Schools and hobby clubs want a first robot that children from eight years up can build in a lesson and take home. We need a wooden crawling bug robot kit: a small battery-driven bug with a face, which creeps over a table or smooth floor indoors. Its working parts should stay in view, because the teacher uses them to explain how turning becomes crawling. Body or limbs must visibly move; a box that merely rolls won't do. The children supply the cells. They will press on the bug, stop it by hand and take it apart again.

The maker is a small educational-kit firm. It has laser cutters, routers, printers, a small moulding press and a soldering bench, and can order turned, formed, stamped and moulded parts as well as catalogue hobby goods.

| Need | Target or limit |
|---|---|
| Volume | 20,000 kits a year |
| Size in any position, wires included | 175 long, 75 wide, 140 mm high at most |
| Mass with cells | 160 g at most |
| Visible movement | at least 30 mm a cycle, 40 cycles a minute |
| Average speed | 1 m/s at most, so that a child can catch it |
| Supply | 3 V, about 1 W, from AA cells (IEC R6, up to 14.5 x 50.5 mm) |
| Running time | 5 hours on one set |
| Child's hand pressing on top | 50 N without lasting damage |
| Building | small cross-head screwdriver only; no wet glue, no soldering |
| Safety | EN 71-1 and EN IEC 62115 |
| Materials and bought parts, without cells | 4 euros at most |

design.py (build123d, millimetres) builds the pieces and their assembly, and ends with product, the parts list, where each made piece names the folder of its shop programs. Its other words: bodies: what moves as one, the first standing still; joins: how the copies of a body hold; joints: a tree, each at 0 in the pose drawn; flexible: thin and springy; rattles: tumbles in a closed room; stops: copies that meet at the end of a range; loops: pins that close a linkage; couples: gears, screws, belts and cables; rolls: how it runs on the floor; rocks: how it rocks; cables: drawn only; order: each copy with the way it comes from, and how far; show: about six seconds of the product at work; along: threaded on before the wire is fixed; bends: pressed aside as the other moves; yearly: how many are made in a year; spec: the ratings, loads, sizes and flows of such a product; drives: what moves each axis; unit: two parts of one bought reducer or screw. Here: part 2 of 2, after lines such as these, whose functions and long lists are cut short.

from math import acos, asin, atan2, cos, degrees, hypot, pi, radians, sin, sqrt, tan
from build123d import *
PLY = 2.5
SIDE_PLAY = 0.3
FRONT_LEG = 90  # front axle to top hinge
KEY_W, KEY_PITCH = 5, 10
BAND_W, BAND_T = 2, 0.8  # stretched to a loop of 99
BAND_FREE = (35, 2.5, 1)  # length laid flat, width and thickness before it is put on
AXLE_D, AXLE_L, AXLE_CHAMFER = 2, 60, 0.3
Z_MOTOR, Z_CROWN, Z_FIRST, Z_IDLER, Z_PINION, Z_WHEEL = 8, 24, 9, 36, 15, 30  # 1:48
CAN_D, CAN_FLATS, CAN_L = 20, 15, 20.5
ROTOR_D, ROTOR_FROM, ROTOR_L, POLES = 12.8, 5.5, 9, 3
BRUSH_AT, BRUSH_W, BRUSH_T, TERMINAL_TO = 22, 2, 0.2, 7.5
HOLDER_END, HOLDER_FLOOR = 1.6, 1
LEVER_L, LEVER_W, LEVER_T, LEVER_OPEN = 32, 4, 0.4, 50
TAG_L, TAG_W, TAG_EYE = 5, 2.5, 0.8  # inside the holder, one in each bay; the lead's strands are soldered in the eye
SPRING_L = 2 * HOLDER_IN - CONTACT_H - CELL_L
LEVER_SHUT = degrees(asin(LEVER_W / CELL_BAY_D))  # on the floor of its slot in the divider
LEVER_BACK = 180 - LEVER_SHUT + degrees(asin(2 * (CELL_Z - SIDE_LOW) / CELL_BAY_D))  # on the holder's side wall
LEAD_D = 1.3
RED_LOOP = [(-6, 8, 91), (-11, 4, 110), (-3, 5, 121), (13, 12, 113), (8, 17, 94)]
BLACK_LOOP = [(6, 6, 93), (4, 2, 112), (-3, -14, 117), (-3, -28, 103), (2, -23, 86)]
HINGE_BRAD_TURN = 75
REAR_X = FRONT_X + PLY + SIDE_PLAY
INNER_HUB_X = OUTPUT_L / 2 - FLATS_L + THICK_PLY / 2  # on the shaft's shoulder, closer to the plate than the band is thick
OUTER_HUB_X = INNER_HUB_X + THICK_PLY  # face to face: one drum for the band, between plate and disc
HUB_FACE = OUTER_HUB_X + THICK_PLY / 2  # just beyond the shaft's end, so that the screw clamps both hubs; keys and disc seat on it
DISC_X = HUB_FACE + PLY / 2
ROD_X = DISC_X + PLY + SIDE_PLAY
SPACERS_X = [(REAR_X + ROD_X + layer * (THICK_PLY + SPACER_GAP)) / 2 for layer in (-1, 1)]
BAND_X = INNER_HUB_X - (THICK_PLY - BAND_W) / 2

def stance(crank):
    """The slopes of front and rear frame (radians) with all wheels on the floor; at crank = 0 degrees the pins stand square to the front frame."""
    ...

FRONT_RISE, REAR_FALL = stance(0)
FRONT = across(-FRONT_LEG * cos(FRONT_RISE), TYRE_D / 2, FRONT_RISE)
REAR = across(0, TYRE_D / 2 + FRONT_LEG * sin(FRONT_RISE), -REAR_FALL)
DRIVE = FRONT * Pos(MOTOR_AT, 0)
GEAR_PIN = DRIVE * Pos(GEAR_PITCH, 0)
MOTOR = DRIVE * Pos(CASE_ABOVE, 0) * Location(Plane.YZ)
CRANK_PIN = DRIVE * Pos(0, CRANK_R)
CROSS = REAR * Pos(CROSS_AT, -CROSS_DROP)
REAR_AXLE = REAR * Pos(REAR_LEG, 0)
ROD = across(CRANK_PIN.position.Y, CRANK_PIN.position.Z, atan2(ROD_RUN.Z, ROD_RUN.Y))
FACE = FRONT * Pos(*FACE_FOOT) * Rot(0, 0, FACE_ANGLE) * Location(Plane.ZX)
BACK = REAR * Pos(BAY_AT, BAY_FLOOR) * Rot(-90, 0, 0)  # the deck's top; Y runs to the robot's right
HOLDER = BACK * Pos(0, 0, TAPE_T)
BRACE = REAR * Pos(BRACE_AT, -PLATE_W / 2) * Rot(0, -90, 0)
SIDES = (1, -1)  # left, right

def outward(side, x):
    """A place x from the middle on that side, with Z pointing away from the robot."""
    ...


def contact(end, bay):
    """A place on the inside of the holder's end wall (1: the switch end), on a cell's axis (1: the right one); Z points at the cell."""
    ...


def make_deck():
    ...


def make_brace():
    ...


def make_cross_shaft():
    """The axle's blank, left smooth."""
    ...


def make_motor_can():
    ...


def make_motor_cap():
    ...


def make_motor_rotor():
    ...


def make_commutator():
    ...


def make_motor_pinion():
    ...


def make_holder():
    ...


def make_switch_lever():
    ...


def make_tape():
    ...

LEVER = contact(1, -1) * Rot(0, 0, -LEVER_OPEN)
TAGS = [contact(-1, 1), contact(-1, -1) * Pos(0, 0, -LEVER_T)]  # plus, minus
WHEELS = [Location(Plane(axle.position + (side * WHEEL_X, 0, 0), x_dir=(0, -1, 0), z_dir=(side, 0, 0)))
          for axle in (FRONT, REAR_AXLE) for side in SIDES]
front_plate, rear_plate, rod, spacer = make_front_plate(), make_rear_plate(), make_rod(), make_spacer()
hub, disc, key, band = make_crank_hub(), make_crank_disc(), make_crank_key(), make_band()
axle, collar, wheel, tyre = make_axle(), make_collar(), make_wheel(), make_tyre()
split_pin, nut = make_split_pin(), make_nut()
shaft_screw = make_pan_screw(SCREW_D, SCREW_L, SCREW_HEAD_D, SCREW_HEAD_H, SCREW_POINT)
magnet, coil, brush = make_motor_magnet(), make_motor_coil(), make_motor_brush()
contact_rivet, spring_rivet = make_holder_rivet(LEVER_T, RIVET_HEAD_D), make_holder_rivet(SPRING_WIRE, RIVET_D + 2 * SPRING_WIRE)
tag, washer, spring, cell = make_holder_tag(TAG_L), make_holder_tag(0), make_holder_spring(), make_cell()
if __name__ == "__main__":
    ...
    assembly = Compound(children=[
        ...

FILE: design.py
        MOTOR * make_motor_can(),  # Motor can-1
        MOTOR * make_motor_cap(),  # End cap-1
        *[MOTOR * Rot(0, 0, 90 - 90 * side) * magnet for side in SIDES],  # Field magnet
        *[MOTOR * Pos(0, 0, BRUSH_AT) * outward(side, 0) * brush for side in SIDES],  # Brush
        MOTOR * make_motor_rotor(),  # Rotor-1
        *[MOTOR * Rot(0, 0, k * 360 / POLES) * coil for k in range(POLES)],  # Winding
        MOTOR * make_commutator(),  # Commutator-1
        MOTOR * Rot(0, 0, 180 / Z_MOTOR) * make_motor_pinion(),  # Pinion-1
        *[DRIVE * outward(side, x) * hub for x in (INNER_HUB_X, OUTER_HUB_X) for side in SIDES],  # Crank hub
        *[DRIVE * outward(side, DISC_X) * disc for side in SIDES],  # Crank disc
        *[DRIVE * Pos(end * KEY_PITCH / 2, 0) * outward(side, HUB_FACE) * Rot(0, -90, 0) * key for side in SIDES for end in SIDES],  # Crank key
        *[DRIVE * outward(side, HUB_FACE) * shaft_screw for side in SIDES],  # Shaft screw
        *[CRANK_PIN * outward(side, ROD_X + PLY / 2) * split_pin for side in SIDES],  # Crank pin
        *[ROD * Pos(0, 0, side * ROD_X) * rod for side in SIDES],  # Rod
        *[FRONT * Pos(0, 0, side * BAND_X) * band for side in SIDES],  # Band
        *[REAR * Pos(0, 0, side * REAR_X) * rear_plate for side in SIDES],  # Rear plate
        *[FRONT * Pos(FRONT_LEG, 0) * Rot(0, 0, HINGE_BRAD_TURN) * outward(side, REAR_X + PLY / 2) * split_pin for side in SIDES],  # Hinge pin
        BACK * Pos(0, 0, -PLY / 2) * make_deck(),  # Deck-1
        BRACE * make_brace(),  # Brace-1
        *[CROSS * Pos(0, 0, side * x) * spacer for x in SPACERS_X for side in SIDES],  # Spacer
        *[place * axle for place in (FRONT, REAR_AXLE)],  # Axle
        CROSS * make_cross_shaft(),  # Cross shaft-1
        *[place * outward(side, x + SIDE_PLAY / 2) * collar for place, x in ((FRONT, BAND_X + BAND_W / 2), (REAR_AXLE, REAR_X + PLY / 2), (CROSS, ROD_X + PLY / 2)) for side in SIDES],  # Collar
        *[place * wheel for place in WHEELS],  # Wheel
        *[place * tyre for place in WHEELS],  # Tyre
        BACK * make_tape(),  # Foam tape-1
        HOLDER * make_holder(),  # Holder-1
        *[contact(end, -end) * contact_rivet for end in SIDES],  # Contact rivet
        *[contact(end, end) * spring_rivet for end in SIDES],  # Spring rivet
        *[contact(end, bay) * Pos(0, 0, -HOLDER_END - LEVER_T) * washer for end in SIDES for bay in SIDES],  # Rivet washer
        *[place * tag for place in TAGS],  # Solder tag
        *[contact(end, end) * spring for end in SIDES],  # Contact spring
        LEVER * make_switch_lever(),  # Switch lever-1
        *[contact(end, end) * Pos(0, 0, SPRING_L) * cell for end in SIDES],  # Cell
    ])


def at(place, x=0.0, y=0.0, z=0.0):
    """A point of a place, in the product's frame."""
    return list((place * Pos(x, y, z)).position)


def way(place, x, y, z):
    """A direction of a place, in the product's frame."""
    return list((place * Pos(x, y, z)).position - place.position)


def copies(name, *numbers):
    return [f"{name}-{n}" for n in numbers]


def plywood(folder):
    return {"folder": folder, "material": "plywood", "finish": "plywood"}


def part_of(unit, material, finish, grams):
    return {"bought": unit, "material": material, "finish": finish, "grams": grams}


GEAR_MOTOR = "TT gear motor 3 V 1 W, 1:48 gearbox with double shaft, at least 78 N mm at stall"
CELL_HOLDER = "battery holder 2 x AA with knife switch and leads"
TOY_WHEEL = "toy wheel 25.5 mm with tyre, to press on a 2 mm axle"
WIGGLE_EYE = "self-adhesive wiggle eye 18 mm"
SPLIT_PIN = {"bought": "split pin paper fastener 6.6 x 9", "material": "steel DC01", "finish": "nickel", "grams": 0.25, "set": True}
LEFT, RIGHT = [1, 0, 0], [-1, 0, 0]
GEAR_MOTOR_PARTS = ["Left gear case-1", "Right gear case-1", *copies("Case screw", 1, 2), "Strap-1", "Output shaft-1", "Third gear-1",
                    "Idler gear-1", "Crown gear-1", "Gear pin-1", "Pinion-1", "Motor can-1", "End cap-1", *copies("Field magnet", 1, 2),
                    *copies("Brush", 1, 2), "Rotor-1", *copies("Winding", 1, 2, 3), "Commutator-1"]
HOLDER_PARTS = ["Holder-1", *copies("Contact rivet", 1, 2), *copies("Spring rivet", 1, 2), *copies("Rivet washer", 1, 2, 3, 4),
                *copies("Solder tag", 1, 2), *copies("Contact spring", 1, 2)]
SHAFTS = ["Axle-1", "Axle-2", "Cross shaft-1"]
PITCH = {crank: degrees(stance(crank)[0] - FRONT_RISE) for crank in range(20, 721, 20)}  # of the front frame, through two strides
OUT_OF_BACK = way(BACK, 0, 0, 1)
PEAK, RATED = 0.078, 0.04


def lead(colour, solder_tag, loop, terminal):
    """A lead from a tag in the holder, out through the end wall and its loop, to the motor's front (1) or rear (-1) terminal; both ends are soldered."""
    start, outside = at(solder_tag, 0, -TAG_L), at(solder_tag, 0, -TAG_L, -2 * HOLDER_END)
    end = at(MOTOR, terminal * (TERMINAL_TO - BRUSH_W / 2), CAN_FLATS / 2 + BRUSH_T + LEAD_D / 2, BRUSH_AT)
    points = [Vector(p) for p in (start, outside, *loop, end)]
    ways = [*[way(HOLDER, -1, 0, 0)] * 2, *[(b - a).normalized() for a, b in zip(points[1:], points[3:])], way(MOTOR, -terminal, 0.1, 0.2 * terminal)]
    frames = ["rear frame"] * 4 + ["front frame"] * (len(points) - 4)
    return {"d": LEAD_D, "finish": f"{colour} plastic", "through": [[f, list(p), list(w)] for f, p, w in zip(frames, points, ways)]}


def from_both_sides(left, right, travel):
    return [{"put": left, "from": LEFT, "travel": travel}, {"put": right, "from": RIGHT, "travel": travel}]


def hinge(name, on, place, axis=LEFT, **more):
    """It moves the body of its own name, unless another is given."""
    return {"name": name, "type": "hinge", "on": on, "moves": name, "at": at(place), "axis": axis, **more}


product = {
    "name": "Kit",
    "yearly": 20000,
    "pieces": {
        "Front plate": plywood("front_plate"),
        "Rear plate": plywood("rear_plate"),
        "Face": plywood("face"),
        "Deck": plywood("deck"),
        "Brace": plywood("brace"),
        "Crank hub": plywood("crank_hub"),
        "Crank disc": plywood("crank_disc"),
        "Crank key": plywood("crank_key"),
        "Rod": plywood("rod"),
        "Spacer": plywood("spacer"),
        "Axle": {"folder": "axle", "material": "bolt steel 23MnB4", "finish": "nickel"},
        "Cross shaft": {"folder": "cross_shaft", "material": "bolt steel 23MnB4", "finish": "nickel"},
        "Collar": {"bought": "push-on axle sleeve 5 x 3 for a 2 mm axle", "material": "TPU", "finish": "#ff6e50 plastic", "grams": 0.06},
        "Wheel": part_of(TOY_WHEEL, "PP", "#f0ecf8 plastic", 0.9),
        "Tyre": part_of(TOY_WHEEL, "TPE", "black rubber", 0.8),
        "Motor bolt": {"bought": "ISO7045 M3x30"},
        "Motor nut": {"bought": "ISO4032 M3"},
        "Shaft screw": {"bought": "TAPPING 2.3x8"},
        "Hinge pin": SPLIT_PIN,
        "Crank pin": SPLIT_PIN,
        "Band": {"bought": "rubber band {} x {} x {}".format(*BAND_FREE), "material": "rubber NR", "finish": "#e8b030 rubber", "grams": 0.15},
        "Foam tape": {"bought": "double-sided foam tape 20 x 0.5", "material": "foam", "finish": "white foam", "grams": 0.06},
        "Cell": {"bought": "CELL AA", "grams": 23},  # the user's own
        "Eye back": part_of(WIGGLE_EYE, "PVC", "white plastic", 0.1),
        "Eye dome": part_of(WIGGLE_EYE, "PET", "clear", 0.09),
        "Pupil": {**part_of(WIGGLE_EYE, "PVC", "black plastic", 0.03), "rattles": True},
        "Left gear case": part_of(GEAR_MOTOR, "ABS", "#ffd21e plastic", 3.6),
        "Right gear case": part_of(GEAR_MOTOR, "ABS", "#ffd21e plastic", 3.8),
        "Case screw": part_of(GEAR_MOTOR, "cold-heading steel C10C", "zinc steel", 0.4),
        "Strap": part_of(GEAR_MOTOR, "PVC", "clear", 0.6),
        "Output shaft": part_of(GEAR_MOTOR, "acetal (POM)", "white plastic", 1.5),
        "Third gear": part_of(GEAR_MOTOR, "acetal (POM)", "white plastic", 0.6),
        "Idler gear": part_of(GEAR_MOTOR, "acetal (POM)", "white plastic", 0.7),
        "Crown gear": part_of(GEAR_MOTOR, "acetal (POM)", "white plastic", 0.5),
        "Gear pin": part_of(GEAR_MOTOR, "steel C45", "steel", 0.4),
        "Pinion": part_of(GEAR_MOTOR, "acetal (POM)", "white plastic", 0.1),
        "Motor can": part_of(GEAR_MOTOR, "steel DC01", "zinc steel", 5.7),
        "End cap": part_of(GEAR_MOTOR, "PA6", "white plastic", 1),
        "Field magnet": part_of(GEAR_MOTOR, "ferrite", "dark grey paint", 2.1),
        "Brush": part_of(GEAR_MOTOR, "phosphor bronze", "copper", 0.05),
        "Rotor": part_of(GEAR_MOTOR, "electrical steel M400-50A", "steel", 4.8),
        "Winding": part_of(GEAR_MOTOR, "copper", "copper", 0.7),
        "Commutator": part_of(GEAR_MOTOR, "copper", "copper", 0.1),
        "Holder": part_of(CELL_HOLDER, "ABS", "black plastic", 7),
        "Contact rivet": part_of(CELL_HOLDER, "brass C260", "brass", 0.25),
        "Spring rivet": part_of(CELL_HOLDER, "brass C260", "nickel", 0.12),
        "Rivet washer": part_of(CELL_HOLDER, "steel DC01", "nickel", 0.05),
        "Solder tag": part_of(CELL_HOLDER, "brass C260", "nickel", 0.1),
        "Contact spring": {**part_of(CELL_HOLDER, "spring steel", "nickel", 0.15), "flexible": True},
        "Switch lever": part_of(CELL_HOLDER, "steel DC01", "nickel", 0.45),
    },
    "bodies": {
        "front frame": ["Front plate-1"],
        "crank": ["Output shaft-1", *copies("Crank hub", 1, 2, 3, 4), *copies("Crank disc", 1, 2), *copies("Crank key", 1, 2, 3, 4),
                  *copies("Shaft screw", 1, 2), *copies("Crank pin", 1, 2)],
        "left rod": ["Rod-1"],
        "right rod": ["Rod-2"],
        "rear frame": [*copies("Rear plate", 1, 2), "Deck-1", "Brace-1", "Cross shaft-1", *copies("Spacer", 1, 2, 3, 4), *copies("Collar", 5, 6),
                       "Foam tape-1", *HOLDER_PARTS, *copies("Cell", 1, 2)],
        "front axle": ["Axle-1", *copies("Collar", 1, 2), *copies("Wheel", 1, 2), *copies("Tyre", 1, 2)],
        "rear axle": ["Axle-2", *copies("Collar", 3, 4), *copies("Wheel", 3, 4), *copies("Tyre", 3, 4)],
        "switch": ["Switch lever-1"],
        "third gear": ["Third gear-1"],
        "idler gear": ["Idler gear-1"],
        "crown gear": ["Crown gear-1"],
        "rotor": ["Rotor-1", *copies("Winding", 1, 2, 3), "Commutator-1", "Pinion-1"],
    },
    "joins": [
        *[["Face-1", f"Front plate-{n}", "press"] for n in (1, 2)],
        *[[f"Eye back-{n}", "Face-1", "glue"] for n in (1, 2)],  # by their own adhesive backs
        *[[piece, f"Rear plate-{n}", "press"] for piece in ("Deck-1", "Brace-1") for n in (1, 2)],
        *[[f"Crank hub-{n}", "Output shaft-1", "press"] for n in (1, 2, 3, 4)],
        *[[f"Crank key-{2 * side - k}", piece, "press"] for side in (1, 2) for k in (0, 1)
          for piece in (f"Crank hub-{side}", f"Crank hub-{side + 2}", f"Crank disc-{side}")],
        *[[f"Crank pin-{n}", f"Crank disc-{n}", "stake"] for n in (1, 2)],  # keyed in the disc, and spread by hand behind it
        # A hinge pin's legs are only spread by hand, and it can turn in both plies
        *[[f"Hinge pin-{n}", f"Front plate-{n}", "stake"] for n in (1, 2)],
        *[[f"Collar-{n}", SHAFTS[(n - 1) // 2], "press"] for n in range(1, 7)],
        *[[f"Wheel-{n}", f"Axle-{(n + 1) // 2}", "press"] for n in range(1, 5)],
        *[[f"Tyre-{n}", f"Wheel-{n}", "press"] for n in range(1, 5)],
        *[[f"Spring rivet-{n}", f"Contact spring-{n}", "stake"] for n in (1, 2)],
        ["Foam tape-1", "Deck-1", "glue"],  # the tape's own adhesive, on both faces
        ["Holder-1", "Foam tape-1", "glue"],
        *[[f"Cell-{n}", "Holder-1", "snap"] for n in (1, 2)],
    ],
    "joints": [
        hinge("crank", "front frame", DRIVE),
        hinge("left crank pin", "crank", CRANK_PIN * Pos(0, 0, ROD_X), moves="left rod"),
        hinge("right crank pin", "crank", CRANK_PIN * Pos(0, 0, -ROD_X), moves="right rod"),
        hinge("top hinge", "front frame", REAR, moves="rear frame"),
        hinge("front axle", "front frame", FRONT),
        hinge("rear axle", "rear frame", REAR_AXLE),
        hinge("switch", "rear frame", LEVER, way(LEVER, 0, 0, 1), range=[LEVER_OPEN - LEVER_BACK, LEVER_OPEN - LEVER_SHUT],
              holds_by=["Contact rivet-1", "Switch lever-1"]),
        hinge("third gear", "front frame", GEAR_PIN),
        hinge("idler gear", "front frame", DRIVE),
        hinge("crown gear", "front frame", GEAR_PIN),
        hinge("rotor", "front frame", MOTOR, way(MOTOR, 0, 0, 1)),
    ],
    "stops": [{"joint": "switch", "at": LEVER_OPEN - angle, "between": ["Switch lever-1", "Holder-1"]} for angle in (LEVER_SHUT, LEVER_BACK)],

    "loops": [{"between": [rod_body, "rear frame"], "at": at(CROSS, z=side * ROD_X), "axis": LEFT}
              for rod_body, side in zip(("left rod", "right rod"), SIDES)],
    "couples": [
        {"follows": "front axle", "drive": "crank", "between": ["Axle-1", "Crank hub-1"], "belt": "Band-1"},
        {"follows": "third gear", "drive": "crank", "ratio": -Z_WHEEL / Z_PINION, "between": ["Third gear-1", "Output shaft-1"], "unit": True},
        {"follows": "idler gear", "drive": "third gear", "ratio": -Z_WHEEL / Z_PINION, "between": ["Idler gear-1", "Third gear-1"], "unit": True},
        {"follows": "crown gear", "drive": "idler gear", "ratio": -Z_IDLER / Z_FIRST, "between": ["Crown gear-1", "Idler gear-1"], "unit": True},
        {"follows": "rotor", "drive": "crown gear", "ratio": Z_CROWN / Z_MOTOR, "between": ["Pinion-1", "Crown gear-1"], "unit": True},
    ],
    # Unloaded, 4,320 rpm at the motor give 90 strides a minute; a stride opens the V by 29 degrees and the wheelbase by 37 mm.
    # Running takes about 0.02 N m, at 67 strides a minute and up to 0.6 m/s; starting, with the bands slipping, takes 0.038.
    "drives": [{"joint": "crank", "by": ["Motor can-1", "Rotor-1"], "rated": RATED, "peak": PEAK, "speed": 540}],
    "rolls": {"along": [0, -1, 0], "wheels": [["front axle", "Tyre-1"], ["rear axle", "Tyre-3"]], "driven_by": "front axle"},
    "rocks": {"axis": LEFT, "centre": at(FRONT), "range": [min(PITCH.values()), max(PITCH.values())]},
    "bends": [
        *[[f"Band-{n}", f"Crank hub-{n}"] for n in (1, 2)],  # each band follows its oblong hub as that turns
        ["Contact spring-1", "Switch lever-1"],  # the shut blade lifts the base coil by its own thickness, against the cell's 5 N
    ],
    # Supply: 3 V from two AA cells in series; the motor takes 0.15 A unloaded, about 0.3 A running and 0.8 A stalled.
    # Right cell's plus, red lead, motor, black lead, left cell's minus; the knife switch joins the two cells and is the only stop.
    # The leads are 26 AWG (2 A); their loops take up the hinge's swing. The divider stands between the two tags.
    # There is no board, sensor, brake or fuse, so the cells are alkaline, not rechargeable.
    "cables": [lead("red", TAGS[0], RED_LOOP, -1), lead("black", TAGS[1], BLACK_LOOP, 1)],
    "order": [
        # The kit's maker solders the holder's leads to the bare motor and tests it; the holder lies beside the work until it is stuck on
        {"put": GEAR_MOTOR_PARTS},
        *from_both_sides(["Front plate-1"], ["Front plate-2"], 15),
        *from_both_sides(copies("Motor bolt", 1, 2), copies("Motor nut", 1, 2), 35),
        {"put": ["Face-1"], "from": way(FACE, 0, 1, 0), "travel": 20},
        *[{"put": [f"Eye back-{n}", f"Eye dome-{n}", f"Pupil-{n}"], "from": way(FACE, 0, 0, 1), "travel": 10} for n in (1, 2)],
        {"group": "rear frame", "steps": [
            {"put": ["Deck-1"]},
            {"put": copies("Rear plate", 1, 2), "from": way(BACK, 0, 0, -1), "travel": 15},
            {"put": ["Brace-1"], "from": way(BACK, 0, 0, -1), "travel": 10},
            {"put": ["Foam tape-1"], "from": OUT_OF_BACK, "travel": 10}]},
        {"put": ["@rear frame"], "from": [0, 1, 0], "travel": 30},
        *from_both_sides(["Hinge pin-1"], ["Hinge pin-2"], 10),
        {"put": [*HOLDER_PARTS, "Switch lever-1"], "from": OUT_OF_BACK, "travel": 10},  # its leads pass over the open top of the hinge
        *from_both_sides(["Crank hub-1"], ["Crank hub-2"], 10),
        *from_both_sides(["Crank hub-3"], ["Crank hub-4"], 10),
        *from_both_sides(["Shaft screw-1"], ["Shaft screw-2"], 10),
        *from_both_sides(copies("Crank key", 1, 2), copies("Crank key", 3, 4), 10),
        {"put": SHAFTS, "from": LEFT, "travel": AXLE_L},
        *from_both_sides(["Band-1"], ["Band-2"], 20),
        *from_both_sides(["Spacer-1"], ["Spacer-2"], 20),
        *from_both_sides(["Spacer-3"], ["Spacer-4"], 20),
        *[{"group": f"crank {n}", "steps": [
            {"put": [f"Crank disc-{n}"]},
            {"put": [f"Rod-{n}"], "from": side, "travel": 10},
            {"put": [f"Crank pin-{n}"], "from": side, "travel": 10}]} for n, side in ((1, LEFT), (2, RIGHT))],
        *from_both_sides(["@crank 1"], ["@crank 2"], 15),
        *from_both_sides(copies("Collar", 1, 3, 5), copies("Collar", 2, 4, 6), 20),
        *[{"put": [f"Wheel-{n}", f"Tyre-{n}"], "from": side, "travel": 10} for n, side in enumerate((LEFT, RIGHT, LEFT, RIGHT), 1)],
        {"put": copies("Cell", 1, 2), "from": OUT_OF_BACK, "travel": 20},
    ],
    "show": [
        {"move": {"switch": LEVER_OPEN - LEVER_SHUT}, "seconds": 0.8},
        *[{"move": {"crank": crank, "rock": pitch}, "seconds": 4.5 / len(PITCH), "steady": True} for crank, pitch in PITCH.items()],
        {"move": {"switch": 0}, "seconds": 0.7},
    ],
    "spec": {
        "grams": 135,
        "volts": 3, "watts": 1, "run_hours": 5,
        "work": [{"drive": "crank", "by": "motor", "out": "top hinge", "travel": 29, "newtons": 15, "rated": 1000 * RATED}],  # it lifts its own weight
        "loads": [{"on": f"Rear plate-{n}", "newtons": 25, "way": [0, 0, -1], "at": at(REAR, z=side * REAR_X)}
                  for n, side in enumerate(SIDES, 1)],  # a child's hand presses on the top
    },
}
